**Background**

Vehicle makers try out chassis, steering and driver-assistance software on people before a prototype exists. An integrator of driving-simulator laboratories needs a motion platform with a full-width small-car cockpit, and fits each one to a single customer's hall. The integrator supplies the fixed screen, the projectors, the fence and the drive cabinets. Four platforms are needed a year.

**Goals**

- Carry a driver and test equipment of 150 kg.
- Travel 3.5 m lengthwise and 3.5 m across, each with the other centred; less is allowed toward the corners.
- Turn 50° to either side, heave 500 mm in all, and roll and pitch 12° each way.
- Reach 2.5 m/s and 8 m/s² in any direction along the floor, and 20 m/s² in heave.
- Give 10 N m of steering torque continuously and 30 N m at peak, without play.
- Run 1,500 hours a year. Wearing parts must be changeable in the hall.

**Constraints**

- Hall: 12 m by 10.5 m, 5 m clear height, level concrete, 15 to 30 °C.
- The whole installation may weigh 20 t. The hall's hoist lifts 2.5 t.
- Supplies: 400 V three-phase and compressed air at 7 bar.
- Safety functions to EN ISO 13849-1, performance level d. The driver must be able to stop the motion from the seat. Loss of mains, air or one drive element must not let the cockpit fall or run away.
- Price aim: €1.2 million ex works, without the integrator's share.

The maker is a special-machinery builder with its own machining, sheet-metal, welding and assembly shops. Regular suppliers cover foundry work, forging, gear cutting, heat treatment, large grinding, extrusion, composites, plastics moulding and forming, printing, rubber and electronics.

## Design

**Large slow motion below, small quick motion above**

Metres of travel and 20 m/s² in heave don't suit one mechanism. I split them: a lower stage gives surge, sway and yaw, and an upper stage gives heave, roll, pitch and short, quick shifts. I estimate 2.02 t moving with payload, of which 663 kg is struts, top frame, cockpit and payload.

**Pulling a disk instead of stacking rails**

The obvious lower stage is a cross-beam on long rails with a turntable. For 3.5 m of travel under a 2.1 m carriage the beam spans 5.6 m. Two 300 x 150 x 6 mm steel tubes for it weigh 460 kg, which the lengthwise axis must also accelerate, and the turntable comes on top.

I float a disk on air and pull it with ropes. Ropes only pull, so three motions need four of them. They wrap round the disk at 1,035 mm radius, which keeps their lever constant as it turns. A rope pinned to the rim would lose its lever. At mid-floor a front rope lies on 126° of the wall, so 62° of yaw still leaves 64°.

The winches stand in the hall's corners, outside the round kerb. With the cable trolley behind, the machine takes 10.6 x 9.1 m.

**What a winch must pull**

The worst direction is straight at one drum: that rope drives the disk, while its neighbours only cancel its turning moment.

- Need: 2,020 kg x 8 m/s² = 16.2 kN, plus 3 kN that keeps the opposite rope taut.
- Available: 31 kN m / 0.9 m = 34.4 kN at peak, and 13.2 kN continuously.
- The 15 kN left over accelerates drum and rotor. The drum's shell and groove bars, 167 kg, take 1.3 kN of it.

A 1,600 rpm motor through 50:1 turns the drum at 190°/s, or 2.98 m/s of rope. The 1,800 mm drum is 40 rope diameters across.

The drum overhangs its bearings. With the top rope about 210 mm above the upper of two taper bearings 190 mm apart, that one carries 34.4 x (1 + 210/190) = 72 kN. The shaft's weakest section is the 97 mm neck beside each spline: 31 kN m gives 173 MPa in shear, which asks for 42CrMo4. The rope's pull also bends the upper neck; that, the notches and fatigue have still to be worked out.

The bearing housing is sand-cast iron. Turned from solid, it would start as a blank of about 124 kg. Its flange and barrel carry 1.2° of draft, and only seats and faces are turned. Cutting grooves into a 1.8 m drum would be dear, so six rings of 12 mm hexagon bar, rolled to a helix and welded on, form them.

**A floor for a 0.02 mm air film**

The pads need a flat, stiff floor. Self-supporting 50 mm plate over 37.6 m² weighs 14.8 t and would bring the installation over the 20 t limit. I use 24 mm steel, ground on both faces, levelled on 64 shimmed packers and grouted through 32 ports. Half a floor weighs 3.5 t, too much for the hoist. A quarter weighs 1.77 t.

Three 290 mm pads carry the disk. At about 2.5 bar in the film each gives 16 kN, against 6.6 kN of weight. Magnets supply the difference, and they are needed. In a 15 m/s² emergency stop with the cockpit raised, the upper stage lies at least 1.1 m above the ropes and tips with 663 x 15 x 1.1 = 10.9 kN m. Weight alone resists with 19.8 kN x 0.42 m = 8.3 kN m.

The pads' porous graphite faces can land dry. Acetal skids stand 0.3 mm off the floor and the magnets 0.5 mm, so a tipping disk meets the skids first.

**The disk: light, welded, left unmachined**

The 20 mm aluminium bottom weighs 187 kg before its openings. Steel of equal bending stiffness would weigh 381 kg. The wall is an extruded profile with four rope grooves, rolled into segments. Turning the welded disk true would mean a large outside machining job on every machine. The price aim decides against it: peel shims set magnets, skids and slider units instead.

**Fixed struts on inclined sliders**

Six telescopic legs are the usual upper stage. For 500 mm of heave they need about 450 mm of stroke. With nut, bearing and two joint ends each is 758 mm long when closed. Leaning 35° on the disk's bottom, they would hold the upper joints at 801 mm at the lowest, and swing their drives with them.

I use struts of fixed length, 600 mm between joints, whose feet ride sliders on guides rising at 30°. The joints come down to 701 mm and the motors stay on the disk. The slider's 545 mm gives 569 mm of heave.

A 28 N m motor, a 1.5:1 belt and a screw of 25 mm lead give 28 x 1.5 x 2π / 0.025 x 0.9 = 9.5 kN, and 30.5 kN at the 90 N m peak. I estimate a need of 8.3 kN at the utmost tilt and 19.5 kN at full acceleration, both to be tested.

A broken belt would drop the cockpit if the only brake sat in the motor. The screw therefore has its own 60 N m brake, which holds 15.1 kN.

**Gimbals and struts**

I estimate 21 kN in a strut. At each end two trunnion pins share that on a 10.5 mm lever: 10.5 kN x 10.5 mm on a 20 mm pin gives 140 MPa. The pins are case-hardened, because needles run straight on them, and their shanks sit in bored seats, so the threads only retain them. The aluminium tube sees 6 MPa. Its 15 mm wall is there for the M8 threads that hold the end bearings.

**Cancelling the upper stage's kick**

Quick shifts of the cockpit push the disk back. Three belt-driven steel masses under it, set 120° apart, push against that. Each gives 3.8 kN at peak, or 1.5 x 3.8 = 5.7 kN together in their weakest direction without turning the disk. That matches 663 kg at 8.6 m/s².

**A cockpit made four times a year**

Press tools can't pay at this volume. Sides, doors and roof are vacuum-formed ABS, 4 mm thick, bonded to welded aluminium ribs. A direct-drive steering motor has no gear play and gives 12 N m, with 35 N m at peak. Seat, pedals, displays and brake hydraulics are bought.

**Twenty-six lines that must miss four ropes**

Lines for nine motors, the cockpit, air, data and earths leave over the rear rim. On the floor they would get under the air pads. A comb clamp sends them off level, 95 mm above the top rope, to a saddle that hangs from a spring reel on a mast. The mast rides a driven trolley that follows the sway.

**Stopping without end stops**

Nothing guides the disk, and the edge rails have no buffers. Light beams trip at least 500 mm before a rail. From 3 m/s a stop takes 0.12 m of delay and 3² / (2 x 15) = 0.30 m of braking. Straight away from a drum the winch falls short of that: at the rope it would need 2,020 x 15 + 3,000 + 167 x 15 = 35.8 kN, against 34.4 kN, with the rotor on top. A stronger winch or a lower speed there has to be worked out. If the mains fail, the drives ramp down together on the energy of the moving masses. A check valve and a 2 litre receiver keep the pads up for an estimated 2 s without air. One stop button stands by the driver's right hand, and another is on the dash.

**Building and servicing it**

The order is floor, cable carrier, winches, then the disk with sliders, struts and top frame as one lift of about 1.6 t, then ropes, cockpit and cables. The ropes have plain ends clamped back on themselves, so each can be changed in place. For work underneath, the disk is jacked up 250 mm on three pads.

**Check against the brief**

- Payload 150 kg: included in all loads; to be tested.
- Surge and sway: met, 4.0 m each with the other centred; the buffers still to come must leave 3.5 m. The nearest motor then clears the rail by 47 mm lengthwise, but only 7 mm across. Past the light beams the speed is limited.
- Yaw: met, ±62°.
- Heave: met, 569 mm, of which the sliders' clamps may take 69 mm; the last 160 mm of slider travel at each end is speed-limited.
- Roll and pitch: to be tested. 12° moves a corner joint 180 mm, and the sliders allow 265 mm up and 304 mm down, but the gimbals limit combined poses.
- Floor speed: met, 2.98 m/s toward a drum without yaw.
- Floor acceleration: enough at mid-floor; to be tested toward the corners.
- Heave acceleration: to be tested.
- Steering: torque met, 12 and 35 N m; freedom from play at the wheel's keyed hub to be tested.
- Hall: met, 10.6 x 9.1 x 4.2 m.
- 15 to 30 °C: not shown; how far a floor warmer above than below bows under the air film has to be worked out.
- Mass: met by estimate, about 19 t, but only without the floor's concrete. Floor plates take 7.1 t, sleepers 1.6 t, grout 1.3 t, the moving parts 2.0 t, and winches, guards, kerbs, aprons and cable carrier about 7 t. The concrete cast between the floor's sleepers adds about 32 m² x 0.3 m x 2.4 t/m³ = 23 t. Does the buyer's limit count it, and can the hall carry it?
- Hoist: met, 1.77 t at most.
- Supplies: met, 400 V and 7 bar.
- Running hours: to be tested. Ropes and pads can be changed in the hall.
- Performance level d: to be assessed.
- Driver's stop: met, by the button at the driver's right hand.
- Loss of mains or air: to be tested. The magnets' 24 V needs a buffer, since the disk can tip in a stop without them; none is drawn.
- Loss of a drive element: not met. A broken belt is covered; a broken rope or ball screw is not. Before release, the disk needs buffers that meet its rim and stop it without tipping it, and the edge rails must move out: with 3.5 m of travel its motors have 0.26 m to the rail across, and braking from 3 m/s takes 0.30 m. The buffers' stroke and force, and how they reach the rim over the motors and under the ropes, have to be worked out. Each slider needs a spring-applied clamp on its guide, and a position sensor of its own, since the screw's encoder can't see the slider drop. The clamp must hold well over 8.3 kN: that is the load at the utmost tilt, and only the force beyond it brakes a dropping slider. Here the clamp's force, its length and its supply on a moving slider have to be worked out. The model has none of these yet.
- Price: not costed. The unmachined disk, rolled drum grooves and formed skins serve it.

Weak spots still open: the gimbals have no stops and rely on the safety controller; they need stops, or proof that it suffices. A slider's worst stop takes an estimated 145 of its 160 mm. That is too close for an estimate, so the limit switches must move inward or the top speed come down. Some slider combinations come near a singular pose, and the safety controller locks them out; those limits have to be mapped. The floor's filled seams must prove themselves under the air film.

design.py (build123d, millimetres) builds the pieces and their assembly, and ends with product, the parts list, where each made piece names the folder of its shop programs. Part 1 of 7:

FILE: design.py
"""Cable-driven driving simulator: a cockpit on six sliding struts, on a disk that four ropes pull over a steel floor."""

import functools
import math
from contextlib import contextmanager

from build123d import *


# ---------------------------------------------------------------- sizes
# x points to the car's rear, y to its right. Heights on the machine count from the sliding surface.

# Floor
SLEEPER_W, SLEEPER_H, SLEEPER_WALL = 150, 300, 6
SLEEPER_Y = (500, 1650, 2800)
SLEEPER_L = (3740, 3370, 2460)
FLOOR_T, GRIND, GROUT_T = 25, 0.5, 20  # stress-relieved, planed plate, ground on both faces
PORT_SIZE, PORT_PITCH = 24, 1100  # tapped holes that take the grout in and let the air out
PACKER_D, PACKER_IN, PACKER_PITCH = 80, 150, 600  # stacks of shims that level the plates
FLOOR_Z = SLEEPER_H + GROUT_T + FLOOR_T - 2 * GRIND
RAIL_X, RAIL_Y, CORNER_CUT = 3240, 3200, 1600  # the octagon of the edge rails
FLOOR_RIM = 55
EDGE_RAIL, EDGE_WALL, EDGE_GAP, EDGE_SCREW_IN = 50, 4, 80, 150
BARRIER_W, BARRIER_H, BARRIER_BEAM_Z = 48, 120, 95
BARRIER_FOOT, BARRIER_SCREW_Y, AIM = (50, 136, 8), 55, 5  # slots in the foot let a post or sensor be turned so many degrees each way
KERB_R, KERB_T, KERB_H, APRON_T = 3800, 4, 195, 6
KERB_END, KERBS = 30, 3  # the kerb is low for so many degrees to each side of the rear
KERB_ARC = (360 - 2 * KERB_END) / KERBS
APRON_TOP = SLEEPER_H + APRON_T
SCANNER_R, SCANNER_ANGLE, SCANNER_STAND_T = 3770, 178.4, 12  # a laser scanner at the front kerb measures the disk's place
SCANNER_AT, SCANNER_SIZE = (-58, 200), (95, 110, 150)  # its middle on the stand, across and up; its depth, width and height
SCANNER_BOX_AT, SCANNER_BOX_SIZE, EAR_L, EAR_T = (72, 160), (70, 130, 120), 20, 6
DRYER_AT, DRYER_BASE_T, DRYER_SIZE = (2570, 2670), 12, (120, 104, 125)  # the air pads' dryer stands on the right apron
DRYER_COLUMN, DRYER_COLUMNS_AT, DRYER_TRAP_D = (38, 155), (27, 100), 80
DRYER_SCREWS = [(x, -DRYER_SIZE[1] / 2 - EAR_L / 2) for x in (-45, 45)] + [(-DRYER_SIZE[0] / 2 - EAR_L / 2, 0)]
SURGE, SWAY, YAW = 1800, 440, 24  # where the disk stands on the floor
TRAVEL, YAW_TRAVEL = 2000, 62

# Cable carrier: a driven trolley behind the floor follows the sway; a spring reel on its mast holds the bundle up and takes back its slack
TRACK_X, TROLLEY_L, TROLLEY_W, TROLLEY_TOP, TRACK_W = 5400, 700, 440, 100, 300
MAST_X, MAST_W, MAST_WALL, MAST_L, MAST_PLATE_W, MAST_PLATE_T = 205, 160, 5, 3800, 280, 20
MAST_SCREWS = [(x, y) for x in (-115, 115) for y in (-115, 115)]
INLET_X, INLET_W, INLET_H, PLUG_PITCH, PLUG_H, INLET_COLLAR_Z = -130, 360, 180, 55, 50, 560
INLET_SCREWS = [(x, y) for x in (-130, 130) for y in (-200, 200)]
SADDLE_R, SADDLE_Z, SADDLE_ARM, SADDLE_LEAN = 175, 3410, 330, 5
REEL_ARM, REEL_TURN, REEL_MOUTH_Z = 355, 150, -20
CATENARY, CATENARY_SLOPES = 280, (84.5, 82, 78, 71)  # the bundle's radius at its belly, and its slopes down from the saddle
CHAIN_D, CHAIN_R, CHAIN_Y = 90, 200, 290

# Ropes and winches
ROPE_D, ROPE_R = 45, 1035
ROPE_Z = (305, 355, 405, 455)
DRUM_AT = (3600, 3500)
DRUM_R, DRUM_T, DRUM_H = 900, 8, 390  # radius to the rope's middle
SHELL_R = DRUM_R - ROPE_D / 2
GROOVE_BAR, GROOVE_PITCH, GROOVE_TURNS, GROOVE_Z = 12, 50, 6, FLOOR_Z + 190
GROOVE_ARC = 359.9  # one bar makes one turn
GROOVE_MID = GROOVE_Z + GROOVE_TURNS * GROOVE_PITCH / 2
LAST_TURN, ANCHOR_RISE, ANCHOR_ARC = 170, 190, 60  # from the groove's middle: where the rope leaves the bars, and its anchor so many degrees on
ANCHOR_W, ANCHOR_H, ANCHOR_T, ANCHOR_SLOT = 76, 65, 40, 47
ROPE_CLAMP_L, ROPE_CLAMP_WALL, ROPE_CLAMP_AT, ROPE_TAIL = 140, 10, 200, 30  # its middle lies so far before staple or post
SPOKE_T, SPOKE_Z, SPOKES = 10, (650, 762), 6
STAND_T, STAND_W, STAND_L, DECK_Z = 25, 520, 520, 375
DECK_TOP = DECK_Z + STAND_T - 2 * GRIND
SPIGOT_D, SPIGOT_DEEP, WINCH_DOWEL = 210, 6, (20, 40)  # the housing centres the reducer, and two dowels take its torque
WINCH_BOLTS, WINCH_CIRCLE = 12, 256
WINCH_BEARING = (120, 180, 38)  # taper roller bearing 32024 X
WINCH_BEARING_Z = (380, 570)
WINCH_SEAT = WINCH_BEARING[1] - 0.04  # the bearings are pressed in
WINCH_JOURNAL = WINCH_BEARING[0] + 0.03
WINCH_NUT_H = 32
HOUSING_D, HOUSING_FLANGE_D, HOUSING_CORE_D = 216, 296, 166
HOUSING_Z = (DECK_Z - SPIGOT_DEEP, DECK_TOP, DECK_TOP + 30, WINCH_BEARING_Z[1] + WINCH_BEARING[2] + 12)  # its foot, its flange's faces and its top
CAST_STOCK, CAST_DRAFT, CAST_FILLET = 4, 1.2, 3
WINCH_SHAFT_Z, COLLAR_Z, HUB_TOP = 155, 640, 782
WINCH_INPUT_Z, WINCH_FLANGE_X, WINCH_RATIO = 212, -330, 50
SPLINE_MODULE, SPLINE_TEETH, SPLINE_ANGLE, SPLINE_PLAY = 4, 27, 25, 0.15
SPLINE_D, SPLINE_Z, RUN_OUT = SPLINE_MODULE * SPLINE_TEETH, ((WINCH_SHAFT_Z, 295), (673, HUB_TOP)), 30
WINCH_MOTOR_CIRCLE = 350  # flange with pilot 300 and four M16
GUARD_R, GUARD_H, GUARD_T, GUARD_GAP = 1020, 990, 3, 60
GUARD_LIP, GUARD_MOUTH = 40, 247.5  # the lid is turned down along the two open sides, which meet at this angle from the first wall
GUARD_RIB, GUARD_RIB_L, LINTEL_L, LINTEL_X = (10, 50), 2180, 1570, 740  # bars on edge carry the lid from wall to wall
KEEPER_W, KEEPER_H, KEEPER_WALL, KEEPER_L, KEEPER_SHIFT = 50, 90, 3, 300, 15  # they stand 4.5 off the rope

# Disk
PLATE_R, PLATE_Z, PLATE_T = 1055, 160, 20
RIM_Z, RING_Z, RING_T = PLATE_Z + PLATE_T, 490, 20
RING_TOP = RING_Z + RING_T
RING_R, RING_IN, RING_POINT = 1080, 965, 1135
RIM_R, RIM_IN, LAND_R, GROOVE_R = 1042, 997, 1027, 23.5
RING_SCREW_R = 993
RING_SCREWS = [a % 360 for b in (6, 18, 45, 57, 69, 81, 99, 111, 135, 162, 174) for a in (b, -b) if a != -81]  # a rope passes under that place
ROPE_HOLE_D, ROPE_HOLE_R = 48, 930  # each rope passes the wall along a chord
ROPE_HOLES = ((110, -1), (250, 1), (60, 1), (300, -1))  # angle of the chord's middle, and the side of its mouth
POCKET_Y, POCKET_W, POCKET_CORNER, POCKET_Z = (-200, 0, 200), 45, 6.5, 232
HOIST_R, HOIST_ANGLES, HOIST_DEEP = 997, (63, 180, 297), 26  # threads in the rim for three M16 swivel hoist rings, 0.5 t on each
JACK_R, JACK_ANGLES, JACK_PAD = 1015, (75, 195, 315), (70, 22, 12)  # seats for three jacks under the rim: diameter, hole for the ram, thickness
POST_R, POST_D, LUG_R = 925, 50, 55
POST_ANGLES = (0, 30, 90, 120, 150, 210, 240, 270, 330)
LUG_SCREWS = [(a + b) % 360 for a in POST_ANGLES for b in (-2.6, -0.9, 0.9, 2.6)]
POST_CIRCLE = 36
TAB_IN, TAB_W, TAB_HOLES = 890, 90, [(u, v) for u in (910, 945) for v in (-25, 25)]
ROPE_POST_D, WAIST_D, EYE_Z = 76, 54, 300  # the four posts that hold the ropes' eyes
BRACE_D, BRACE_Z = 45, 435
CORNERS = (0, 120, 240)
SENSOR_R, SENSOR_ANGLES, SENSOR_LEAD_R = 1000, (45, 180, 321), 935
SENSOR_FOOT, SENSOR_SCREWS = (30, 104, 6), [(0, y) for y in (-42, 42)]

# Air pads and magnets
PAD_U, PAD_D, PAD_H, PAD_FACE_T, PAD_PORT_R, AIR_FILM = 840, 290, 70, 10, 95, 0.02
PAD_GROOVE, PAD_GROOVE_R = (6, 3), (35, 65, PAD_PORT_R, 125)  # they feed the porous face from behind
PAD_BEAM = (50, 70, 780)  # it ties a pad to its magnets: width, height, length
MAGNET_V, MAGNET_D, MAGNET_H, MAGNET_GAP = 240, 150, 60, 0.5
MAGNET_OHMS = 32
SKID_AT, SKID_D, SKID_GAP = (915, 310), 40, 0.3  # they catch the disk only if it tips
SHIM_T = 2  # peeled to set the magnets' and the skids' gaps
SKIRT_U, SKIRT_V, SKIRT_Z, SKIRT_T, SKIRT_DEEP = 995, 340, 15, 4, 310
WIPER_Z, WIPER_T, WIPER_SCREWS, WIPER_SCREW_Z = (0, 36), 4, (-300, -180, -60, 60, 180, 300), 27
FELT_T, FELT_H, FELT_PRESS = 5, 30, 0.3  # a ring round each pad and magnet, pressed so far on the floor
GLAND_AT, CONDUIT_D, CONDUIT_AT = (960, 85), 20, (790, -545)
HOSE_AT = (PAD_U - PAD_PORT_R, 80)

# Compensator
MODULE_U, MODULE_W, MODULE_Z = 505, 244, 85
MODULE_V = (-760, 520)
MODULE_SCREWS = [(MODULE_U + u, v) for u in (-95, 95) for v in (-640, -110, 400)]
MASS_V, MASS_TRAVEL, MASS_L, MASS_W, MASS_Z, MASS_T = -160, 350, 360, 335, 13, 50
MASS_CHEEK = (40, 60)
MASS_SCREWS = [(u, v) for u in (-70, 70) for v in (-110, 110)]
GEARBOX_V, MASS_MOTOR_Z = 460, 96
MASS_LEAD_AT = (810, 542)
ABSORBER_D, ABSORBER_PITCH, ABSORBER_L, ABSORBER_Z = 33, 1.5, 95, 100  # a shock absorber in each end of the carriage
ABSORBER_NUT, ABSORBER_STROKE = (41, 8), 25  # its stroke is the mass's overrun beyond its travel
ABSORBER_OUT = ABSORBER_NUT[1] + ABSORBER_STROKE

# Slider unit: x runs up the ball screw, from 0 at the head plate's outer face
HEAD_U, HEAD_Z, GUIDE_V, SLOPE = 1013, 665, 275, 30
HEAD_T, DRIVE_X, DRIVE_T = 25, -800, 20
UNIT_W, BED_W, BED_Z, TROUGH_W, TROUGH_Z, HEAD_TOP, DRIVE_TOP = 224, 200, -62, 104, -46, 32, 52
END_SCREWS = [(y, z) for y in (-78, 78) for z in (-16, -46)]
RAIL_AT, RAIL_L, RAIL_W, RAIL_H, RAIL_PITCH, RAIL_HOLES = 82, 765, 28, 26, 80, 9  # profile rail, size 30
BED_MID = (DRIVE_X - HEAD_T) / 2
RAIL_SCREWS = [(k - (RAIL_HOLES - 1) / 2) * RAIL_PITCH for k in range(RAIL_HOLES)]
BLOCK_X, BLOCK_TOP, BLOCK_HOLES = 51, 45, [(x, y) for x in (-20, 20) for y in (-20, 20)]
SLIDER_X, SLIDER_L, SLIDER_T, PIN_Z = -475, 200, 20, 115
LOBE_R, CHEEK_FOOT, CHEEK_HEEL, SCREW_RELIEF = 54, 72, 22, 22  # a slider's cheek: round about the pin, its half length and upright height at the foot, and the flutes for the screws
RELIEF_L, RELIEF_H = 16, 7  # a step in the slider's upper end clears the strut at its flattest
BUFFER_L, BUFFER_Y, BUFFER_Z = 15, 39, (41, 24)  # heights on the drive plate and on the head plate
STOP_L, STOP_W, STOP_H = 20, 22, (14, 25)  # lugs under the slider meet the buffers
HEAD_HOLES = [(y, 20) for y in (-95, 95)]
END_DOWELS, LEDGE_H = [(y, -31) for y in (-64, 64)], 3  # they locate the end plates, and the ledge the first rail
LEAD_IN = 1  # chamfer of a bearing's or nut's seat
LEG_RANGE = (DRIVE_X + BUFFER_L + SLIDER_L / 2 - SLIDER_X, -HEAD_T - BUFFER_L - SLIDER_L / 2 - SLIDER_X)
LEAD, NUT_D, NUT_CIRCLE, NUT_HOUSING_L = 25, 63, 78, 60  # ball nut to DIN 69051
NUT_ANGLES = (-45, -15, 15, 45, 135, 165, 195, 225)
HOUSING_SCREWS = [(x, y) for x in (-15, 15) for y in (-40, 40)]
DOWELS, DOWEL_D, DOWEL_L, DOWEL_IN = ((0, -38), (0, 38)), 10, 24, 12  # they pass the nut's thrust to the slider
THRUST_BEARING, THRUST_CIRCLE, THRUST_RECESS = (30, 80, 28), 63, 3  # ZKLF 3080
THRUST_X = DRIVE_X - THRUST_RECESS
BELT_TEETH, BELT_PITCH, BELT_W, BELT_CENTRES, BELT_ANGLE = (36, 24), 8, 30, 199.4, 12
MOTOR_Y, MOTOR_Z = BELT_CENTRES * math.cos(math.radians(BELT_ANGLE)), BELT_CENTRES * math.sin(math.radians(BELT_ANGLE))
MOTOR_W, MOTOR_L, MOTOR_CIRCLE, MOTOR_PILOT, PILOT_DEPTH, MOTOR_FLANGE_T = 142, 270, 165, 130, 4, 16  # servo flange with four M10
MOTOR_SHIFT, NUT_POCKET = (-6, 2), (16.5, 10)  # the motor slides along the belt: in to fit it, out to tension it
COVER_WAY = ((165, 310), (-70, 110))  # a window in the disk's bottom takes the screw's brake, and lets it slide off
PULLEY_X, PULLEY_W = DRIVE_X - DRIVE_T - 2, 38
COVER_SCREWS, COVER_DOWELS = ((-76, 12), (110, 87), (254, 58)), ((-76, 34), (195, 100))
COVER_EARS, COVER_EAR_T = (((-88, 0), (0, 46)), ((98, 122), (40, 99)), ((183, 207), (40, 112)), ((200, 266), (46, 70))), 12
COVER_SKIRT, COVER_SLOT = 14, 27  # the wall ends so far under the pulleys' axes, and the floor is slotted for the screw's end
COVER_R, COVER_IN, COVER_DEEP, COVER_T = (63, 46), (50.5, 39), 42, 10  # radii round the screw and the motor, outside and inside
COVER_X = DRIVE_X - DRIVE_T - COVER_DEEP - COVER_T
BRAKE_D, BRAKE_L, BRAKE_PILOT, BRAKE_CIRCLE, BRAKE_SUNK, BRAKE_PLUG = 124, 48, 40, 112, 8, (0, 82, -30)  # the brake on the ball screw
STUB_D, STUB_L = 20, 36  # the screw's end in its brake
CHEEK_T, CHEEK_SCREWS, CHEEK_SCREW_Z = 12, (-60, -130, -200), -42
CHEEK_FOOT_SCREWS = (-15, 15)  # they hold cheeks and foot square for welding
CHEEK_SHIM_T = 1  # peeled to take up what the welded bracket is out
BRACKET_W = BED_W + 2 * CHEEK_SHIM_T
FOOT_U, FOOT_W, FOOT_T, FOOT_SCREWS = 980, 60, 20, (-70, 0, 70)
TIE_AT, TIE_D = (965, 552), 30
SHOE_X, SHOE_W, SHOE_TOE, SHOE_SCREW_X = (-770, -660), 100, 58, -700
SHOE_SCREW_U, SHOE_SCREW_V = 502, 34
SWITCH_RUN = 160  # a rail block covers its switch so far before the buffer
SWITCH_X = (DRIVE_X + BUFFER_L + SWITCH_RUN, -HEAD_T - BUFFER_L - SWITCH_RUN)

# Struts and gimbals
STRUT_L, TUBE_D, TUBE_BORE, TUBE_END = 600, 90, 60, 110
TWIST_BEARING, TWIST_CIRCLE = (35, 90, 34), 75  # ZKLF 3590
TUBE_L = STRUT_L - 2 * (TUBE_END + TWIST_BEARING[2])
PIN_D, NEEDLE_D, NEEDLE_FLANGE = 20, 26, 2
PIN_PLAY, PIN_THREAD, PIN_HEAD, PIN_SOCKET = 0.02, 12, (30, 14), (10, 7)
TRUNNION_OUT, TRUNNION_SEAT, CROSS_SEAT, PIN_END = 25, 16, 8, 14  # the pins' shanks sit in bored seats, and their threads only retain them
GIMBAL_X, GIMBAL_Y, GIMBAL_H, EYE_W = 80, 128, 40, 36
GIMBAL_RELIEF = (45, 11)  # each face of the ring is pocketed so far out and so deep, and the rod rolls 47 degrees in it
YOKE_IN, YOKE_T = 66.05, 22
YOKE_OUT = YOKE_IN + YOKE_T
TOP_U, TOP_V, BRACKET_TURN, BRACKET_H, BRACKET_WALL = 867, 110, 12, 70, 16
BRACKET_SCREWS = [(x, y) for x in (-42, 56) for y in (-77, 77)]
BRACKET_RELIEF = (60, 48)  # its back's lower edge is cut off along the slope, to clear rails, buffer and head plate when the top frame is low and tilted


def on_disk(x, z):
    """Radius and height of a point of a slider unit."""
    c, s = math.cos(math.radians(SLOPE)), math.sin(math.radians(SLOPE))
    return HEAD_U + x * c - z * s, HEAD_Z + x * s + z * c


FOOT_PIN = on_disk(SLIDER_X, PIN_Z)
TOP_Z = FOOT_PIN[1] + math.sqrt(STRUT_L**2 - (TOP_U - FOOT_PIN[0]) ** 2 - (GUIDE_V - TOP_V) ** 2)

# Top frame
BLOCK_U, BLOCK_V, BLOCK_T = (790, 955), 235, 50
BLOCK_HORN, BLOCK_NOTCH = 70, (25, 50)  # two horns reach in along the webs: their length, and the metal left behind and beside the notch between them
BLOCK_WINDOW = ((-35, 49), (-50, 50))  # over each bracket, to save weight
FRAME_Z = TOP_Z + BRACKET_H
SKIN_Z, SKIN_T, WEB_T, FRAME_DEEP, WEB_FLAT, BELLY_T = FRAME_Z + BLOCK_T, 10, 10, 160, 400, 6
WEB_R = BLOCK_U[0] / 2 + BLOCK_V * math.sqrt(3) / 2
WEB_L = BLOCK_U[0] * math.sqrt(3) - BLOCK_V
HATCH = ((365, -210), (365, 210), (115, 205), (-325, 75), (-325, -75), (115, -205))
CUT_OUTS = (((-290, 140), (-20, 230), (-250, 345)), ((-5, 290), (-165, 635), (-245, 390)), ((-300, 410), (-243, 660), (-488, 505)), ((-363, 195), (-308, 365), (-482, 435)))
NOSE_CUT_OUT = ((-360, -70), (-360, 70), (-560, 0))
DECK_HOLES, DECK_HOLE_D = (680, 130), 8
STRAP_X, STRAP_SIZE = (-30, 330), (60, 540, 15)
STRAP_SCREWS = [(x, y) for x in (-15, 15) for y in (-248, 248)]
MOUNT_X, BEAM_Y, MOUNT_SIZE, MOUNT_SCREWS = (-545, 370), 390, (100, 80, 30), (-28, 28)

# Cable clamp
CLAMP_U, CLAMP_W, COMB_Z, COMB_T, COMB_BARS = 1275, 330, 640, 25, (12, 18, 10)  # the heights of the three combs, from the lowest
COMB_LEVELS = [COMB_Z + sum(COMB_BARS[:k]) for k in range(len(COMB_BARS) + 1)]
COMB_PITCH, COMB_HOLES, COMB_FIRST, COMB_SCREW_V = 20, 13, 15, (-150, 0, 150)  # the cables lie in two groups beside the middle screw
CLAMP_BAR, CLAMP_BED_T, CLAMP_STRAP_T = (36, 370), 15, 10  # the flat bars under and on the combs
CLAMP_ARM_U, CLAMP_EAR = (1180, 1230), (1215, 1250, 705)  # each arm's foot, and its ear beside the cables
POWER_D, SIGNAL_D, EARTH_D, BUNDLE_R = 16, 10, 12, 52
SERVICE_D = [POWER_D, SIGNAL_D] * (COMB_HOLES - 1) + [EARTH_D] * 2  # the bundle's cables, in pairs of a lower and an upper one
COMB_GRIP = 0.06  # the seats are smaller than the cables by this share
CLAMP_SCREWS = [(u, v) for u in (1045, 1075) for v in (-90, 90)]
STAY_EYES = ((1033, 262), (1200, 205))
BUNDLE, TIES, CABLE_TIE_D = ((2075, -1270, 630), (1655, -520, 630)), 6, 5  # the straight, tied run of the cables, above the ropes

# Pad control box
BOX_L, BOX_W, BOX_H, BOX_T = 220, 150, 70, 2
BOARD_L, BOARD_W, BOARD_T, STANDOFF_H = 120, 90, 1.6, 10
BOARD_HOLES = [(x, y) for x in (-55, 55) for y in (-40, 40)]
BOX_SCREWS = [(x, 0) for x in (-75, 75)]
BOX_HOLES, BOX_HOLE_D, BOX_HOLE_Z = (-42, 0, 42), 32, 34
VALVE_AT, DISK_EARTH = (-175, 0), (30, 130)
RECEIVER_D, RECEIVER_L, RECEIVER_PORT_Y, RECEIVER_SCREW_X = 100, 280, 100, 42  # it hangs under the valve
SAFETY_AT, SAFETY_SIZE, SAFETY_SCREW_X = (10, -135), (190, 104, 30), 85
SAFETY_SOCKETS = [(x, y) for y in (-39, -13, 13, 39) for x in (-56, -28, 0, 28, 56)]

# Cockpit
BEAM_Z = SKIN_Z + SKIN_T + MOUNT_SIZE[2]
BEAM_W, BEAM_H, BEAM_WALL = 80, 60, 5
CAB_Z, CAB_T = BEAM_Z + BEAM_H, 6
CAB_TOP = CAB_Z + CAB_T
REAR_X, BULKHEAD_X, TONGUE_X, NOSE_X = 1029, -730, -1080, -1160
PANEL_T, SEAM = 4, 5
BOND = 0.15  # panels and panes lie on the metal in a thick fillet of elastic adhesive, drawn as a thin line
HALF_W, SILL_Z, CREASE_Z, BAND_Z, SHOULDER = 796, 1228, 1400, 1520, 160
GLASS_Y, GLASS_Z, TUMBLE = 723, 1975, 0.33
CURL_H, CURL_W, CROWN, TAPER = 95, 55, 40, 70
BELT_LINE = ((-1250, 1785), (-640, 1880), (-280, 1922), (200, 1956), (600, 1972), (1100, 1978))
ROOF_LINE = ((-1250, 1818), (-1050, 1880), (-900, 1958), (-780, 2038), (-630, 2131), (-450, 2220), (-200, 2306), (30, 2358), (260, 2384), (520, 2390), (790, 2380), (1100, 2343))
COWL_X, HEADER_X, RIB_T = -812, -150, 20
SIDE_X, SIDE_FRONT = -815, ((-815, 1970), (-790, 1900), (-720, 1780), (-705, 1670))  # the side skin is cut off along this line, under the screen's corner
NOSE_Y, GUSSET_Y, NOSE_T = 690, 560, 3  # the outer and inner walls of the two cut-off wing rails
NOSE_INSIDE = NOSE_Y - NOSE_T - GUSSET_Y - CAB_T / 2
NOSE_TOP, NOSE_SLOPE = 1955, 16  # their tops fall forward from this height at the bulkhead
NOSE_UNDER = ((-1195, 1748), (-1122, 1716), (-925, 1724), (BULKHEAD_X - CAB_T, 1615))  # from the blunt tip back to the bulkhead
DOUBLER_EDGE = ((-975, 1820), (-850, 1700))  # the knee and the heel of the plate that laps each rail
NOSE_EYE_X, EYE_PAD = -1055, (70, 50, 24)
COWL_L, COWL_DROP, COWL_LIP = 330, 20, 70  # the scuttle between the rails
CANT_T, CANT_DEEP, CANT_Y, SCREEN_PILLAR_Y = 15, 32, 545, (645, 560)  # bars under the roof's edge
PILLAR_AT, PILLAR_LEAN = (704, 1900), 6.5
DOOR_Z = 1268
SILL_X, SILL_W = (-395, 615), 24
DOOR_FRONT = ((-665, DOOR_Z), (-668, 1500), (-655, 1720), (-625, 1850), (-585, 1955), (-500, 2068), (-367, 2178), (-135, 2273), (93, 2320), (363, 2343), (566, 2344), (753, 2330))
DOOR_WINDOW = ((-303, 2080), (-250, 2160), (-117, 2225), (50, 2272), (269, 2302), (476, 2311), (650, 2303))
DOOR_WINDOW_SILL = ((580, 1984), (-298, 1938))
SAIL_WINDOW = ((-525, 1965), (-352, 1962), (-360, 2125))
QUARTER_WINDOW = ((750, 1992), (1005, 1992), (1005, 2220), (900, 2258), (782, 2272))
REAR_WINDOW = ((-462, 1925), (462, 1925), (405, 2228), (-405, 2228))
REAR_SKIRT, REAR_SEAM_Z, REAR_T = (640, 1160), 1490, 3
HANDLE_AT, HANDLE_L, CUP_D = (488, 1795), 222, 110
LOCK_X, LOCK_D, LOCK_Z = 95, 16, (10, 25)
PANE_LAP, WAIST_SEAL_H, REAR_SEAL = 12, 12, (12, 4, 2)  # the rear seal: how far it laps the sheet and the pane, and how far it stands out
HINGE_AT, HINGE_Z, DOOR_OPENS = (-615, 745), (1440, 1760), 65
HINGE_PILLAR, HINGE_FOOT_Y, HINGE_FOOT_T = (40, 50), 645, 16  # the pillar stands in the corner of floor and bulkhead, up to the dash
HINGE_BAR, HINGE_BAR_Y = (15, 60, 420), 727  # it backs the door frame's front flange from hinge to hinge
INNER_Y, INNER_X, INNER_Z, INNER_T = 690, (-573, 580), (1290, 1850), 3
WINDOW_FRAME_T, WINDOW_FRAME_W, WINDOW_FRAME_X = 15, 28, (-346, 635, 705)  # its front edge, and its rear edge below and above
WINDOW_FRAME_STEP, WINDOW_FRAME_FLAT = 7, (0, 2255)  # the skin is flat behind and below this point; elsewhere the frame is set back from it
LATCH_Z, LATCH_Y = 1750, 750
MIRROR_AT = (-300, 885, 1955)
EYE_Y, NOSE_EYE_Y = 430, 640
DRIVER_Y, WHEEL_AT, COLUMN_RISE, COLUMN_L, WHEEL_D = -340, (-50, 1945), 20, 190, 340
DASH_Z, DASH_X, DASH_W, DASH_T, DASH_FOLD, DASH_FACE, DASH_BEND = 2000, -560, 1280, 3, 75, 255, 20  # the carrier under the moulded pad
COLUMN_NOTCH = (210, 105)  # in its face: width, and how far down it begins
FASCIA_W, FASCIA_WALL, FASCIA_TILT, FASCIA_FRONT, FASCIA_FOOT = 1200, 3, 50, (-732, -705), (165, 192)  # the pad is formed at this tilt, and bonded along two strips
FASCIA_CROWN = ((-670, 2013), (-625, 2027), (-570, 2031), (-512, 2018), (-472, 1984), (-460, 1937), (-468, 1892), (-486, 1855))  # its section in the middle
FASCIA_END = ((-670, 2005), (-625, 2008), (-580, 2010), (-541, 2004), (-524, 1978), (-514, 1937), (-505, 1892), (-499, 1855))
HOOD_W, HOOD_WALL, HOOD_FOOT = 330, 4, 1850
HOOD_ROWS = ((-660, 2022, 14), (-600, 2044, 38), (-520, 2056, 60), (-435, 2056, 70))  # x, top, radius of its shoulders
HOOD_MOUTH = ((-440, 2060), (-440, 2000, 60), (-478, 1900, 60), (-484, HOOD_FOOT))
INSTRUMENT_SIZE, INSTRUMENT_DOWN, INSTRUMENT_SCREW_Z = (270, 110, 30), 115, 30
STOP_AT = (-120, 226)  # across, and down the dash's face
CONSOLE_X, CONSOLE_W, CONSOLE_WALL, CONSOLE_L, CONSOLE_T, CONSOLE_REACH = 80, 60, 3, 385, (10, 5), 62  # a second stop button by the driver's right hand
CONSOLE_SCREWS = [(x, y) for x in (-46, 46) for y in (-25, 25)]
SEAT_X, SEAT_SCREWS = 330, [(x, y) for x in (-170, 170) for y in (-190, 190)]
# The seat's sections: where each lies, its outer face there, half its width, how far its sides wrap round, and its thickness
SEAT_BACK = ((95, 180, 228, 130, 75), (280, 215, 240, 185, 75), (450, 248, 236, 160, 70), (600, 275, 242, 125, 62), (710, 292, 258, 125, 60), (780, 301, 225, 90, 58), (840, 308, 172, 55, 56), (910, 314, 152, 44, 55), (985, 318, 140, 36, 54), (1025, 316, 120, 26, 46), (1040, 310, 96, 16, 32))
SEAT_PAN = ((-300, 150, 205, 35, 45), (-270, 130, 232, 75, 75), (-170, 112, 244, 135, 85), (-30, 92, 246, 190, 80), (90, 80, 244, 210, 75), (150, 84, 200, 150, 70))
HARNESS_AT, HARNESS_SLOT = (72, 795), (76, 46)
BEARER, BEARER_WALL, BEARER_X, OUTRIGGER_L = 40, 4, (SEAT_X - 130, SEAT_X + 130), 140  # under the seat
PEDAL_X, BRAKE_AT, JUNCTION_AT = -590, (-600, 1540), (-900, 0)
BOOSTER_Y, MASTER_L, RESERVOIR_AT = -35, 315, (-155, 34)  # on the brake unit: its axis beside its screws, its length, and the reservoir's seat
BRAKE_WALL_Y, BRAKE_WALL_T, BRAKE_WALL_X = CAB_T / 2 - GUSSET_Y, 10, (-1035, -915)  # a bracket under the left rail carries the hydraulics
MODULATOR_AT, MODULATOR_SIZE, MODULATOR_SCREWS = (-990, 1640), (76, 70, 116), [(0, z) for z in (-35, 35)]
VALVES_AT, VALVES_SIZE, VALVES_SCREWS = (-970, 1478), (140, 50, 62), [(x, 12) for x in (-35, 35)]
GAUGE_PORT, ACCUMULATOR_PORT = (-47, -8), (16, -30)  # in the valve block's side and in its underside
ACCUMULATOR_D, ACCUMULATOR_L, TRANSDUCER_DOWN, TRANSDUCER_L = 56, 170, 138, 115
PAIR_SCREWS = (-50, 50)
SHAKERS = [(x, y) for x in (-330, -20, 600, 900) for y in (-620, 620)]
SPEAKERS = [(-610, 600), (-630, 150), (900, -200), (900, 200), (-610, -600)]

PITCH = {3: 0.5, 4: 0.7, 5: 0.8, 6: 1, 8: 1.25, 10: 1.5, 12: 1.75, 16: 2, 20: 2.5, 24: 3}
CLEARANCE = {3: 3.4, 4: 4.5, 5: 5.5, 6: 6.6, 8: 9, 10: 11, 12: 13.5, 16: 17.5, 20: 22}
HEAD = {3: 5.5, 4: 7, 5: 8.5, 6: 10, 8: 13, 10: 16, 12: 18, 16: 24, 20: 30}
KEY = {3: 2.5, 4: 3, 5: 4, 6: 5, 8: 6, 10: 8, 12: 10, 16: 14, 20: 17}
COUNTERBORE = {6: 11, 8: 15, 10: 18}
CENTRE_HOLE = (4.6, 4)  # for the tailstock: diameter and depth
DRILL_POINT = 0.3  # of the diameter, at 118 degrees

ALU, ALU_SHEET, ALU_PROFILE = "aluminium 6061-T6", "aluminium 5052-H32", "aluminium 6063-T6"
STEEL, ALLOY_STEEL, CASE_STEEL = "mild steel S235", "alloy steel 42CrMo4", "case-hardening steel 16MnCr5"
BLACK, MATT, GREY, DARK = "#2b2c2f paint", "#38383a paint", "#8d8f91 paint", "#18181a plastic"
X, Y, Z = Vector(1, 0, 0), Vector(0, 1, 0), Vector(0, 0, 1)
LOW = (Align.CENTER, Align.CENTER, Align.MIN)

# ---------------------------------------------------------------- features
PIECES, MAKERS, BUILDING = {}, {}, []


def piece(name, **entry):
    """Enters a piece in the parts list, and keeps its holes, threads and flat pattern with its solid."""

    def enter(make):
        @functools.cache
        def build():
            BUILDING.append({"holes": [], "threads": []})
            shape = make()
            shape.features = BUILDING.pop()
            return shape

        PIECES[name], MAKERS[name] = entry, build
        return build

    return enter


def made(name, material, finish, **more):
    return piece(name, folder=name.lower().replace(" ", "_"), material=material, finish=finish, **more)


def bought(name, sold_as, finish, grams, material="steel", **more):
    return piece(name, bought=sold_as, finish=finish, grams=grams, material=material, **more)


def polar(radius, angle, *z):
    return (radius * math.cos(math.radians(angle)), radius * math.sin(math.radians(angle)), *z)


def circle_of(d, count, start=0):
    return [polar(d / 2, start + 360 * k / count) for k in range(count)]


def steps(start, end, count):
    return [start + (end - start) * k / count for k in range(count + 1)]


def turned_by(angle, point):
    c, s = polar(1, angle)
    return (point[0] * c - point[1] * s, point[0] * s + point[1] * c, *point[2:])


def round_solid(profile):
    """A solid of revolution about z, through points (diameter, z)."""
    corners = [Vector(d / 2, 0, z) for d, z in profile]
    corners = [p for p, q in zip(corners, corners[1:] + corners[:1]) if (p - q).length > 1e-6]
    return Solid.revolve(Face(Wire.make_polygon(corners)), 360, Axis.Z)


def turn(*profile):
    """Revolves points (diameter, z) about z."""
    BUILDING[-1]["profile"] = profile
    add(round_solid(profile))


def rod(d, start, end, mode=Mode.ADD):
    start, end = Vector(start), Vector(end)
    add(Solid.make_cylinder(d / 2, (end - start).length, Plane(start, z_dir=end - start)), mode=mode)


def slab(x, y, z, mode=Mode.ADD):
    """A box between two values each of x, y and z."""
    add(Solid.make_box(x[1] - x[0], y[1] - y[0], z[1] - z[0], Plane((x[0], y[0], z[0]))), mode=mode)


def outline(points, radius=0):
    """A face through points, its corners rounded; a third value in a point is that corner's own radius."""
    face = Face(Wire.make_polygon([Vector(*p[:2]) for p in points]))
    face = face if face.normal_at().Z > 0 else -face
    for p in points:
        if r := p[2] if len(p) > 2 else radius:
            face = face.fillet_2d(r, [v for v in face.vertices() if math.dist((v.X, v.Y), p[:2]) < 1e-6])
    return face


def oblong(x, y, radius=0):
    return outline([(x[0], y[0]), (x[1], y[0]), (x[1], y[1]), (x[0], y[1])], radius)


def sink(profile, points, along, **hole):
    part = BuildPart._get_context().part
    BUILDING[-1].setdefault("blank", part)
    tool = round_solid(profile)
    add([Plane(p, z_dir=along).location * tool for p in points], mode=Mode.SUBTRACT)
    BUILDING[-1]["holes"] += [dict(at=Vector(p), along=Vector(along).normalized(), **hole) for p in points]


def drill(points, along, d, depth, kind="drill", counterbore=None, countersink=0):
    """Through holes: drilled, or of kind "bore" where they fit. counterbore: diameter and depth."""
    mouth = [(d, 0)]
    if counterbore:
        mouth = [(counterbore[0], 0), counterbore, (d, counterbore[1])]
    if countersink:
        mouth = [(countersink, 0), (mouth[0][0], (countersink - mouth[0][0]) / 2), *mouth[1:]]
    sink([(0, 0), *mouth, (d, depth), (0, depth)], points, along, kind=kind, d=d, depth=depth, through=True, counterbore=counterbore, countersink=countersink)


def clear(points, along, size, depth, sunk=0, flush=False):
    """Clearance holes for screws: plain, counterbored so deep, or countersunk."""
    drill(points, along, CLEARANCE[size], depth, counterbore=(COUNTERBORE[size], sunk) if sunk else None, countersink=2.24 * size * flush)


def spot_face(points, along, d, depth):
    sink([(0, 0), (d, 0), (d, depth), (0, depth)], points, along, kind="spot face", d=d, depth=depth, through=False)


def dowel_holes(points, along, d, depth, kind="bore"):
    """Blind holes, ending in the drill's point: reamed, or of kind "drill"."""
    sink([(0, 0), (d, 0), (d, depth), (0, depth + DRILL_POINT * d)], points, along, kind=kind, d=d, depth=depth, through=False)


def tap(points, along, size, depth, through=False, pitch=None):
    """Tapped holes; a blind one is drilled three pitches deeper."""
    pitch = pitch or PITCH[size]
    core, floor = round(size - pitch + 0.01, 1), depth + 3 * pitch
    end = [(0, depth)] if through else [(core, depth), (core, floor), (0, floor + DRILL_POINT * core)]
    sink([(0, 0), (size, 0), (size, depth), *end], points, along, kind="tap", d=size, depth=depth, through=through, pitch=pitch, core=core)
    for p in points:
        thread(size, p, Vector(p) + Vector(along).normalized() * depth, pitch, male=False)


def thread(d, start, end, pitch=None, male=True):
    BUILDING[-1]["threads"].append({"male": male, "d": d, "pitch": pitch or PITCH[d], "from": list(Vector(start)), "to": list(Vector(end))})


def stud(size, start, end):
    rod(size, start, end)
    thread(size, start, end)


def plate(face, thickness, plane=Plane.XY):
    """A piece of plate: the face lies on the plane, the metal above it."""
    BUILDING[-1].update(flat=face, thickness=thickness, plane=plane, flanges=())
    add(Solid.extrude(plane * face, plane.z_dir * thickness))


def flange(start, end, angle, face, *more):
    """A flange on the edge start to end, with the sheet to its right. Its face has x along that edge and y outward from the bend."""
    return Vector(start), Vector(end), angle, face, more


def folded(face, thickness, radius, flanges, plane=Plane.XY):
    """A bent sheet: the face that stays flat, and flanges that fold up from it."""
    BUILDING[-1].update(flat=face, thickness=thickness, plane=plane, flanges=flanges, radius=radius)

    def solids(face, flanges, place):
        yield place * Solid.extrude(face, Z * thickness)
        for start, end, angle, leaf, more in flanges:
            edge = place * Plane(start, x_dir=end - start, z_dir=Z).location
            root = Plane.XZ * oblong((0, (end - start).length), (0, thickness))
            yield edge * Solid.revolve(root, angle, Axis((0, 0, thickness + radius), X))
            yield from solids(leaf, more, edge * Pos(0, 0, thickness + radius) * Rot(angle, 0, 0) * Pos(0, 0, -thickness - radius))

    add(list(solids(face, flanges, plane.location)))


def box_section(w, h, wall, length):
    """A length of box section along x."""
    BUILDING[-1].update(section={"type": "box", "w": w, "h": h, "wall": wall, "r": 2 * wall}, length=length)
    hollow = oblong((-w / 2, w / 2), (-h / 2, h / 2), 2 * wall) - oblong((-w / 2 + wall, w / 2 - wall), (-h / 2 + wall, h / 2 - wall), wall)
    add(Solid.extrude(Plane.YZ * hollow.face(), X * length))


def flat_bar(w, h, length):
    """A length of bar along x."""
    BUILDING[-1].update(section={"type": "rect", "w": w, "h": h, "r": 0}, length=length)
    slab((0, length), (-w / 2, w / 2), (-h / 2, h / 2))


def disc(d, at=(0, 0)):
    return Face(Wire.make_circle(d / 2, Plane((*at, 0))))


def slot(width, run, at=(0, 0), angle=0):
    """A slot whose ends' middles lie between two values along its heading."""
    r = width / 2
    ends = [Edge.make_three_point_arc((x, -way * r), (x + way * r, 0), (x, way * r)) for x, way in zip(run, (-1, 1))]
    return Pos(*at) * Rot(0, 0, angle) * Face(Wire([*ends, *[Edge.make_line((run[0], y), (run[1], y)) for y in (-r, r)]]))


def cut_from(face, *holes):
    return face.cut(*holes).face()


def across(y):
    """The plane of x and z at y, facing -y."""
    return Plane.XZ.offset(-y)


# ---------------------------------------------------------------- standard parts
def screw_name(size, length, flush=False, plastic=False):
    """Short screws stretch too little to stay tight by themselves; liquid thread lock would crack a plastic case."""
    lock = " with nylon patch" if plastic else " with thread lock" * (length <= 2.5 * size)
    name = f"{'Countersunk screw' if flush else 'Screw'} M{size}x{length}{lock}"
    if name not in PIECES:
        piece(name, bought=f"{'ISO10642' if flush else 'ISO4762'} M{size}x{length}", finish="blackened steel")(lambda: make_screw(size, length, flush))
    return name


def make_screw(size, length, flush):
    top = 0 if flush else size
    head = [(size, -0.62 * size), (2.24 * size, 0)] if flush else [(size, 0), (HEAD[size], 0), (HEAD[size], size)]
    with BuildPart() as screw:
        turn((0, -length), (size, -length), *head, (0, top))
        with BuildSketch(Plane.XY.offset(top)):
            RegularPolygon(KEY[size] / 2 * (0.8 if flush else 1), 6, major_radius=False)
        extrude(amount=-0.5 * size, mode=Mode.SUBTRACT)
    return screw.part


def bearing_ring(sizes, inner, race=None, size=0, holes=()):
    """One ring of a rolling bearing (bore, outside, width); the inner one carries the rolling elements."""
    bore, outside, width = sizes
    race = race or (bore + outside) / 2
    play = 0 if inner else 0.05
    track = [(race + 2 * play, 0), (race + 2 * play, 0.3 * width - play), (race + 4 + 2 * play, 0.3 * width - play), (race + 4 + 2 * play, 0.7 * width + play), (race + 2 * play, 0.7 * width + play), (race + 2 * play, width)]
    with BuildPart() as ring:
        side = bore if inner else outside
        turn((side, 0), *track, (side, width))
        if holes:
            clear([(*p, width) for p in holes], -Z, size, width)
    return ring.part


def bearing(name, sold_as, sizes, grams, race=None, size=0, holes=(), finish="steel"):
    bought(f"{name} inner ring", sold_as, "steel", round(0.4 * grams))(lambda: bearing_ring(sizes, True, race))
    bought(f"{name} outer ring", sold_as, finish, round(0.6 * grams))(lambda: bearing_ring(sizes, False, race, size, holes))


THRUST_SCREWS, TWIST_SCREWS = circle_of(THRUST_CIRCLE, 6, 30), circle_of(TWIST_CIRCLE, 4, 45)
bearing("Winch bearing", "taper roller bearing 32024 X, 120 x 180 x 38", WINCH_BEARING, 3300)
bearing("Thrust bearing", "double-row angular contact bearing ZKLF 3080, sealed, 30 x 80 x 28", THRUST_BEARING, 780, 46, 6, THRUST_SCREWS)
bearing("Head bearing", "deep groove ball bearing 6205-2RS, 25 x 52 x 15", (25, 52, 15), 130, 34)
bearing("Twist bearing", "double-row angular contact bearing ZKLF 3590, sealed, 35 x 90 x 34", TWIST_BEARING, 1130, 54, 8, TWIST_SCREWS, "blackened steel")


def locknut(d, pitch, outside, height):
    with BuildPart() as nut:
        turn((d, 0), (outside - 4, 0), (outside, 2), (outside, height), (d, height))
        with PolarLocations(outside / 2, 4):
            Box(5, 6, 2 * height, mode=Mode.SUBTRACT)
        thread(d, (0, 0, 0), (0, 0, height), pitch, male=False)
    return nut.part


bought("Winch locknut", "precision locknut KMT 24, M120x2, with three locking pins", "steel", 1900)(lambda: locknut(120, 2, 155, WINCH_NUT_H))
bought("Screw locknut", "precision locknut M30x1.5", "steel", 110)(lambda: locknut(30, 1.5, 45, 14))
bought("Strut locknut", "precision locknut M35x1.5", "steel", 140)(lambda: locknut(35, 1.5, 52, 14))


def dowel(d, length):
    with BuildPart() as pin:
        Cylinder(d / 2, length, align=LOW)
    return pin.part


piece("Dowel", bought=f"ISO2338 {DOWEL_D}x{DOWEL_L}")(lambda: dowel(DOWEL_D, DOWEL_L))
piece("Winch dowel", bought="ISO2338 {}x{}".format(*WINCH_DOWEL))(lambda: dowel(*WINCH_DOWEL))


def set_screw(size, length):
    with BuildPart() as screw:
        turn((0, -length), (size - 1.2, -length), (size, 0.6 - length), (size, 0), (0, 0))
        with BuildSketch():
            RegularPolygon(size / 4, 6, major_radius=False)
        extrude(amount=-size / 2, mode=Mode.SUBTRACT)
    return screw.part


def hexagon_nut(size, flats, height):
    with BuildPart() as nut:
        with BuildSketch():
            RegularPolygon(flats / 2, 6, major_radius=False)
            Circle(size / 2, mode=Mode.SUBTRACT)
        extrude(amount=height)
    return nut.part


def clinch_nut(size, shank, body, height):
    with BuildPart() as nut:
        turn((size, -0.9), (shank, -0.9), (shank, 0), (body, 0), (body, height), (size, height))
    return nut.part


def washer(bore, outside, thickness):
    with BuildPart() as ring:
        turn((bore, 0), (outside, 0), (outside, thickness), (bore, thickness))
    return ring.part


PLAIN_WASHER_T = 1.6
piece("Washer M6", bought="ISO7089 M6", finish="zinc steel")(lambda: washer(6.4, 12, PLAIN_WASHER_T))
piece("Washer M8", bought="ISO7089 M8", finish="zinc steel")(lambda: washer(8.4, 16, PLAIN_WASHER_T))
CLINCH_HOLE = {4: 5.4, 6: 8.7}
piece("Nut M8", bought="ISO4032 M8", finish="zinc steel")(lambda: hexagon_nut(8, 13, 6.8))
piece("Nut M10", bought="ISO4032 M10", finish="zinc steel")(lambda: hexagon_nut(10, 16, 8.4))
piece("Clinch nut", bought="CLINCH M4")(lambda: clinch_nut(4, CLINCH_HOLE[4], 7.9, 2))
piece("Clinch nut M6", bought="CLINCH M6")(lambda: clinch_nut(6, CLINCH_HOLE[6], 11, 4))


@bought("Needle bearing", "sealed needle bearing with thrust flange, 20 x 26 x 17", "steel", 35)
def make_needle_bearing():
    with BuildPart() as needles:
        turn((PIN_D + PIN_PLAY, -17), (NEEDLE_D - 1, -17), (NEEDLE_D + 0.04, -16), (NEEDLE_D + 0.04, 0), (34, 0), (34, NEEDLE_FLANGE), (PIN_D + PIN_PLAY, NEEDLE_FLANGE))
    return needles.part

def servo_case(width, length, circle, pilot, shaft, size, flange_t, flutes=()):
    """A servo motor's case behind its flange at z = 0, with its plugs on +y, facing the flange. flutes: grooves along each bevel."""
    w, c = width / 2, 0.28 * width
    eight = outline([(w, c - w), (w, w - c), (w - c, w), (c - w, w), (-w, w - c), (-w, c - w), (c - w, -w), (w - c, -w)])
    with BuildPart() as case:
        extrude(oblong((-w, w), (-w, w), 8), amount=-flange_t)
        extrude(eight, amount=-length + 40)
        extrude(Pos(0, 0, -length + 40) * eight.scale(0.94), amount=-40)
        rod(pilot - 0.04, (0, 0, 0), (0, 0, 3.5))
        if flutes:
            bevel = (width - c) / math.sqrt(2)
            grooves = [Pos(0, 0, -flange_t) * Rot(0, 0, a) * oblong((bevel - 3, bevel + 1), (v - 3, v + 3)) for a in (45, 135, 225, 315) for v in flutes]
            extrude(grooves, amount=length - 40 - flange_t, dir=-Z, mode=Mode.SUBTRACT)
        for x in (-20, 20):
            rod(26, (x, w - 1, -length + 60), (x, w + 30, -length + 60))
            rod(24, (x, w + 17, -length + 60), (x, w + 17, -length + 115))
        rod(shaft + 0.1, (0, 0, 4), (0, 0, -60), Mode.SUBTRACT)
        rod(shaft + 20.1, (0, 0, -19.95), (0, 0, -60.05), Mode.SUBTRACT)
        clear([(*p, 0) for p in circle_of(circle, 4, 45)], -Z, size, flange_t)
    return case.part


def servo_shaft(d, length, key):
    with BuildPart() as shaft:
        turn((0, -60), (d + 20, -60), (d + 20, -20), (d, -20), (d, length - 1), (d - 2, length), (0, length))
        slab((-key / 2, key / 2), (0, d / 2 + 0.3 * key), (length - 34, length - 3))
        tap([(0, 0, length)], -Z, 10, 22)
    return shaft.part


def keyway(d, key, z):
    """A bore for a keyed shaft, along z."""
    rod(d, (0, 0, z[0]), (0, 0, z[1]), Mode.SUBTRACT)
    slab((-key / 2, key / 2), (0, d / 2 + 0.3 * key + 0.3), z, Mode.SUBTRACT)


# ---------------------------------------------------------------- floor
QUARTERS = ((1, 1), (-1, 1), (-1, -1), (1, -1))
OCTAGON = [(RAIL_X, RAIL_Y - CORNER_CUT), (RAIL_X - CORNER_CUT, RAIL_Y)]
FLOOR_X, FLOOR_Y = RAIL_X + FLOOR_RIM, RAIL_Y + FLOOR_RIM
FLOOR_EDGE = [(FLOOR_X, 0), (FLOOR_X, OCTAGON[0][1] + 25), (OCTAGON[1][0] + 25, FLOOR_Y), (0, FLOOR_Y)]
# Edge rails of a quarter of the floor: name, middle, heading, length
EDGE_RAILS = (
    ("End rail", (RAIL_X, 0), 90, 2 * OCTAGON[0][1] - 2 * EDGE_GAP),
    ("Side rail", (0, RAIL_Y), 0, 2 * OCTAGON[1][0] - 2 * EDGE_GAP),
    ("Corner rail", (RAIL_X - CORNER_CUT / 2, RAIL_Y - CORNER_CUT / 2), 135, round(CORNER_CUT * math.sqrt(2)) - 2 * EDGE_GAP),
)
PACKERS = [(sx * x, sy * y) for sx, sy in QUARTERS for y in SLEEPER_Y for x in range(PACKER_IN, min(FLOOR_X, sum(FLOOR_EDGE[1]) - y) - 100, PACKER_PITCH)]
PORTS = [(x, y) for x in range(PORT_PITCH // 2, RAIL_X, PORT_PITCH) for y in range(PORT_PITCH // 2, RAIL_Y, PORT_PITCH) if x + y < sum(OCTAGON[0])]
BARRIER_SCREWS = [(0, y) for y in (-BARRIER_SCREW_Y, BARRIER_SCREW_Y)]


def on_corner(x, y):
    """The frame of the post at that corner of the floor, with x away from the floor's middle."""
    return Pos(x, y) * Rot(0, 0, math.degrees(math.atan2(y, x)))


def edge_screws(length):
    """An even number along a rail, so that none falls on a seam of the floor."""
    return steps(EDGE_SCREW_IN, length - EDGE_SCREW_IN, 2 * round(length / 1000) - 1)


def floor_plate(hand):
    screws = [Vector(middle) + Vector(polar(d - length / 2, heading)) for _, middle, heading, length in EDGE_RAILS for d in edge_screws(length)]
    top = FLOOR_T - 2 * GRIND
    with BuildPart() as quarter:
        plate(outline([(x, hand * y) for x, y in [(0, 0), *FLOOR_EDGE]]), top)
        tap([(x, hand * y, top) for x, y, _ in screws if x > 0 and y > 0], -Z, 10, top, through=True)
        tap([(on_corner(x, hand * y) * Pos(*p, top)).position for x, y in OCTAGON for p in BARRIER_SCREWS], -Z, 8, top, through=True)
        tap([(x, hand * y, top) for x, y in PORTS], -Z, PORT_SIZE, top, through=True)
    return quarter.part


make_floor_plate_a = made("Floor plate A", STEEL, "#5c5c5e steel")(lambda: floor_plate(1))
make_floor_plate_b = made("Floor plate B", STEEL, "#5c5c5e steel")(lambda: floor_plate(-1))


@bought("Floor packer", f"stack of steel levelling shims {PACKER_D} x {GROUT_T}, in steps of 0.02", "steel", 790)
def make_floor_packer():
    with BuildPart() as packer:
        plate(disc(PACKER_D), GROUT_T)
    return packer.part


@bought("Grout plug", f"steel stud M{PORT_SIZE}", "#5c5c5e steel", 75)
def make_grout_plug():  # it is set in the wet grout, cut off and lapped flush
    with BuildPart() as plug:
        stud(PORT_SIZE, (0, 0, 0), (0, 0, 2 * GRIND - FLOOR_T))
    return plug.part


@bought("Grout bed", "pourable epoxy machine grout", "#6f6a60 plastic", 1_340_000, "epoxy resin")
def make_grout_bed():
    corners = [(sx * x, sy * y) for sx, sy in QUARTERS for x, y in FLOOR_EDGE[1:3][:: sx * sy]]
    with BuildPart() as bed:
        plate(cut_from(outline(corners), *[disc(PACKER_D, p) for p in PACKERS]), GROUT_T)
    return bed.part


def sleeper(length):
    with BuildPart() as beam:
        box_section(SLEEPER_W, SLEEPER_H, SLEEPER_WALL, length)
    return beam.part


make_long_sleeper = made("Long sleeper", STEEL, BLACK)(lambda: sleeper(SLEEPER_L[0]))
make_middle_sleeper = made("Middle sleeper", STEEL, BLACK)(lambda: sleeper(SLEEPER_L[1]))
make_short_sleeper = made("Short sleeper", STEEL, BLACK)(lambda: sleeper(SLEEPER_L[2]))


@made("Apron", STEEL, "#202022 paint")
def make_apron():
    quarter = disc(2 * KERB_R - 1) & oblong((0, KERB_R), (0, KERB_R))
    inside = outline([(-1, -1), *[(x + 3 if x else -1, y + 3 if y else -1) for x, y in FLOOR_EDGE]])
    with BuildPart() as apron:
        plate(cut_from(quarter.face(), inside), APRON_T)
    return apron.part


def rolled(radius, thickness, height, angle):
    BUILDING[-1].update(roll=(radius, thickness, height, angle))
    add(Solid.revolve(Plane.XZ * oblong((radius, radius + thickness), (0, height)), angle, Axis.Z))


def kerb(height, angle):
    with BuildPart() as wall:
        rolled(KERB_R, KERB_T, height, angle)
    return wall.part


make_kerb = made("Kerb", STEEL, "#202022 paint")(lambda: kerb(FLOOR_Z + KERB_H, KERB_ARC))
make_rear_kerb = made("Rear kerb", STEEL, "#202022 paint")(lambda: kerb(APRON_TOP, 2 * KERB_END))


def edge_rail(length):
    with BuildPart() as rail:
        box_section(EDGE_RAIL, EDGE_RAIL, EDGE_WALL, length)
        stations = edge_screws(length)
        drill([(x, 0, EDGE_RAIL / 2) for x in stations], -Z, COUNTERBORE[10], EDGE_WALL)
        clear([(x, 0, -EDGE_RAIL / 2) for x in stations], Z, 10, EDGE_WALL)
    return rail.part


make_end_rail = made("End rail", ALU_PROFILE, "aluminium")(lambda: edge_rail(EDGE_RAILS[0][3]))
make_side_rail = made("Side rail", ALU_PROFILE, "aluminium")(lambda: edge_rail(EDGE_RAILS[1][3]))
make_corner_rail = made("Corner rail", ALU_PROFILE, "aluminium")(lambda: edge_rail(EDGE_RAILS[2][3]))


def aiming_foot(size, screw, points):
    """A foot on z = 0 with a slot for each of its two screws."""
    width, length, thickness = size
    run = length * math.sin(math.radians(AIM)) / 2
    slots = [slot(CLEARANCE[screw], (-run, run), p) for p in points]
    extrude(cut_from(oblong((-width / 2, width / 2), (-length / 2, length / 2), 0.3 * width), *slots), amount=thickness, dir=Z)


@bought("Light barrier", "two safety light barriers 24 V at right angles, in a post with a slotted swivel foot", DARK, 1000, "aluminium")
def make_light_barrier():  # x points away from the floor's middle
    with BuildPart() as post:
        aiming_foot(BARRIER_FOOT, 8, BARRIER_SCREWS)
        extrude(Rot(0, 0, 45) * oblong(*[(-BARRIER_W / 2, BARRIER_W / 2)] * 2, 3), amount=BARRIER_H)
        extrude(Pos(0, 0, BARRIER_H) * oblong((-36, 60), (-45, 45), 8), amount=30)
        for angle in (135, 225):
            rod(24, (0, 0, BARRIER_BEAM_Z), polar(BARRIER_W / 2 + 8, angle, BARRIER_BEAM_Z))
    return post.part


def ears(middle, size):
    """The two screws of a case on the scanner's stand, over and under it."""
    return [(middle[0], middle[1] + side * (size[2] + EAR_L) / 2) for side in (-1, 1)]


SCANNER_SCREWS = ears(SCANNER_AT, SCANNER_SIZE) + ears(SCANNER_BOX_AT, SCANNER_BOX_SIZE)


@made("Scanner stand", STEEL, "#202022 paint")
def make_scanner_stand():  # x points away from the floor's middle
    (_, low), (_, high), (_, box_low), (_, box_high) = SCANNER_SCREWS
    left, right = SCANNER_AT[0] - 25, SCANNER_BOX_AT[0] + 25
    face = outline([(-40, 0, 0), (40, 0, 0), (40, box_low - 12), (right, box_low - 12), (right, box_high + 12), (left + 50, box_high + 12), (left + 50, high + 12), (left, high + 12), (left, low - 12), (-40, low - 12)], 8)
    with BuildPart() as stand:
        plate(face, SCANNER_STAND_T, Plane.YZ)
        tap([(0, *p) for p in SCANNER_SCREWS], X, 6, SCANNER_STAND_T, through=True)
    return stand.part


def eared_case(size):
    """A case that stands out to -x, with an ear for a screw over and under it."""
    depth, width, height = size
    extrude(Plane.YZ * oblong((-width / 2, width / 2), (-height / 2, height / 2), 10), amount=depth, dir=-X)
    slab((-EAR_T, 0), (-EAR_L, EAR_L), (-height / 2 - EAR_L, height / 2 + EAR_L))
    clear([(0, *p) for p in ears((0, 0), size)], -X, 6, EAR_T)


@bought("Position scanner", "laser scanner 24 V, 10 m, with network port", "#b9b6ae paint", 1900, "aluminium")
def make_position_scanner():
    depth, width, _ = SCANNER_SIZE
    with BuildPart() as scanner:
        eared_case(SCANNER_SIZE)
        for z in (-35, 10):
            slab((-depth, 8 - depth), (-width / 2, width / 2), (z, z + 25), Mode.SUBTRACT)
    return scanner.part


@bought("Scanner box", "connection box 24 V for the laser scanner", DARK, 700, "aluminium")
def make_scanner_box():
    with BuildPart() as box:
        eared_case(SCANNER_BOX_SIZE)
    return box.part


@bought("Air dryer", "twin-column desiccant air dryer, 7 bar, air-piloted, with its water trap", "#6f8fab paint", 4200, "aluminium")
def make_air_dryer():  # the valve case, the two columns, and the trap across their ends
    x, y, height = DRYER_SIZE[0] / 2, DRYER_SIZE[1] / 2, DRYER_SIZE[2]
    (d, length), (apart, z), r = DRYER_COLUMN, DRYER_COLUMNS_AT, DRYER_TRAP_D / 2
    with BuildPart() as dryer:
        extrude(Plane.YZ * outline([(-y, 0, 0), (y, 0, 0), (y, height), (-y, height)], 18), amount=x, both=True)
        extrude(oblong((-x - EAR_L, x), (-y - EAR_L, y)), amount=EAR_T)
        for side in (-1, 1):
            rod(d, (-x, side * apart, z), (-x - length, side * apart, z))
        extrude(Plane.YZ.offset(-x - length) * oblong((-y, y), (z - 26, z + 26), 20), amount=r, dir=-X)
        add(Plane((-x - length - r - 4, 0, z), z_dir=-Y) * round_solid([(0, -y - 4), (2 * r, -y - 4), (2 * r, y + 4), (2 * r - 24, y + 14), (0, y + 14)]))
        clear([(*p, EAR_T) for p in DRYER_SCREWS], -Z, 6, EAR_T)
    return dryer.part


@made("Dryer base", STEEL, "#4a4a4c paint")
def make_dryer_base():
    x, y = DRYER_SIZE[0] / 2, DRYER_SIZE[1] / 2
    with BuildPart() as base:
        plate(oblong((-x - 150, x + 4), (-y - EAR_L - 10, y + 2), 10), DRYER_BASE_T)
        tap([(*p, DRYER_BASE_T) for p in DRYER_SCREWS], -Z, 6, DRYER_BASE_T, through=True)
    return base.part


# ---------------------------------------------------------------- cable carrier
TROLLEY_UNIT = "belt-driven linear axis, 4 m stroke, 3 m/s, with 400 V servo motor, end buffers and energy chain"
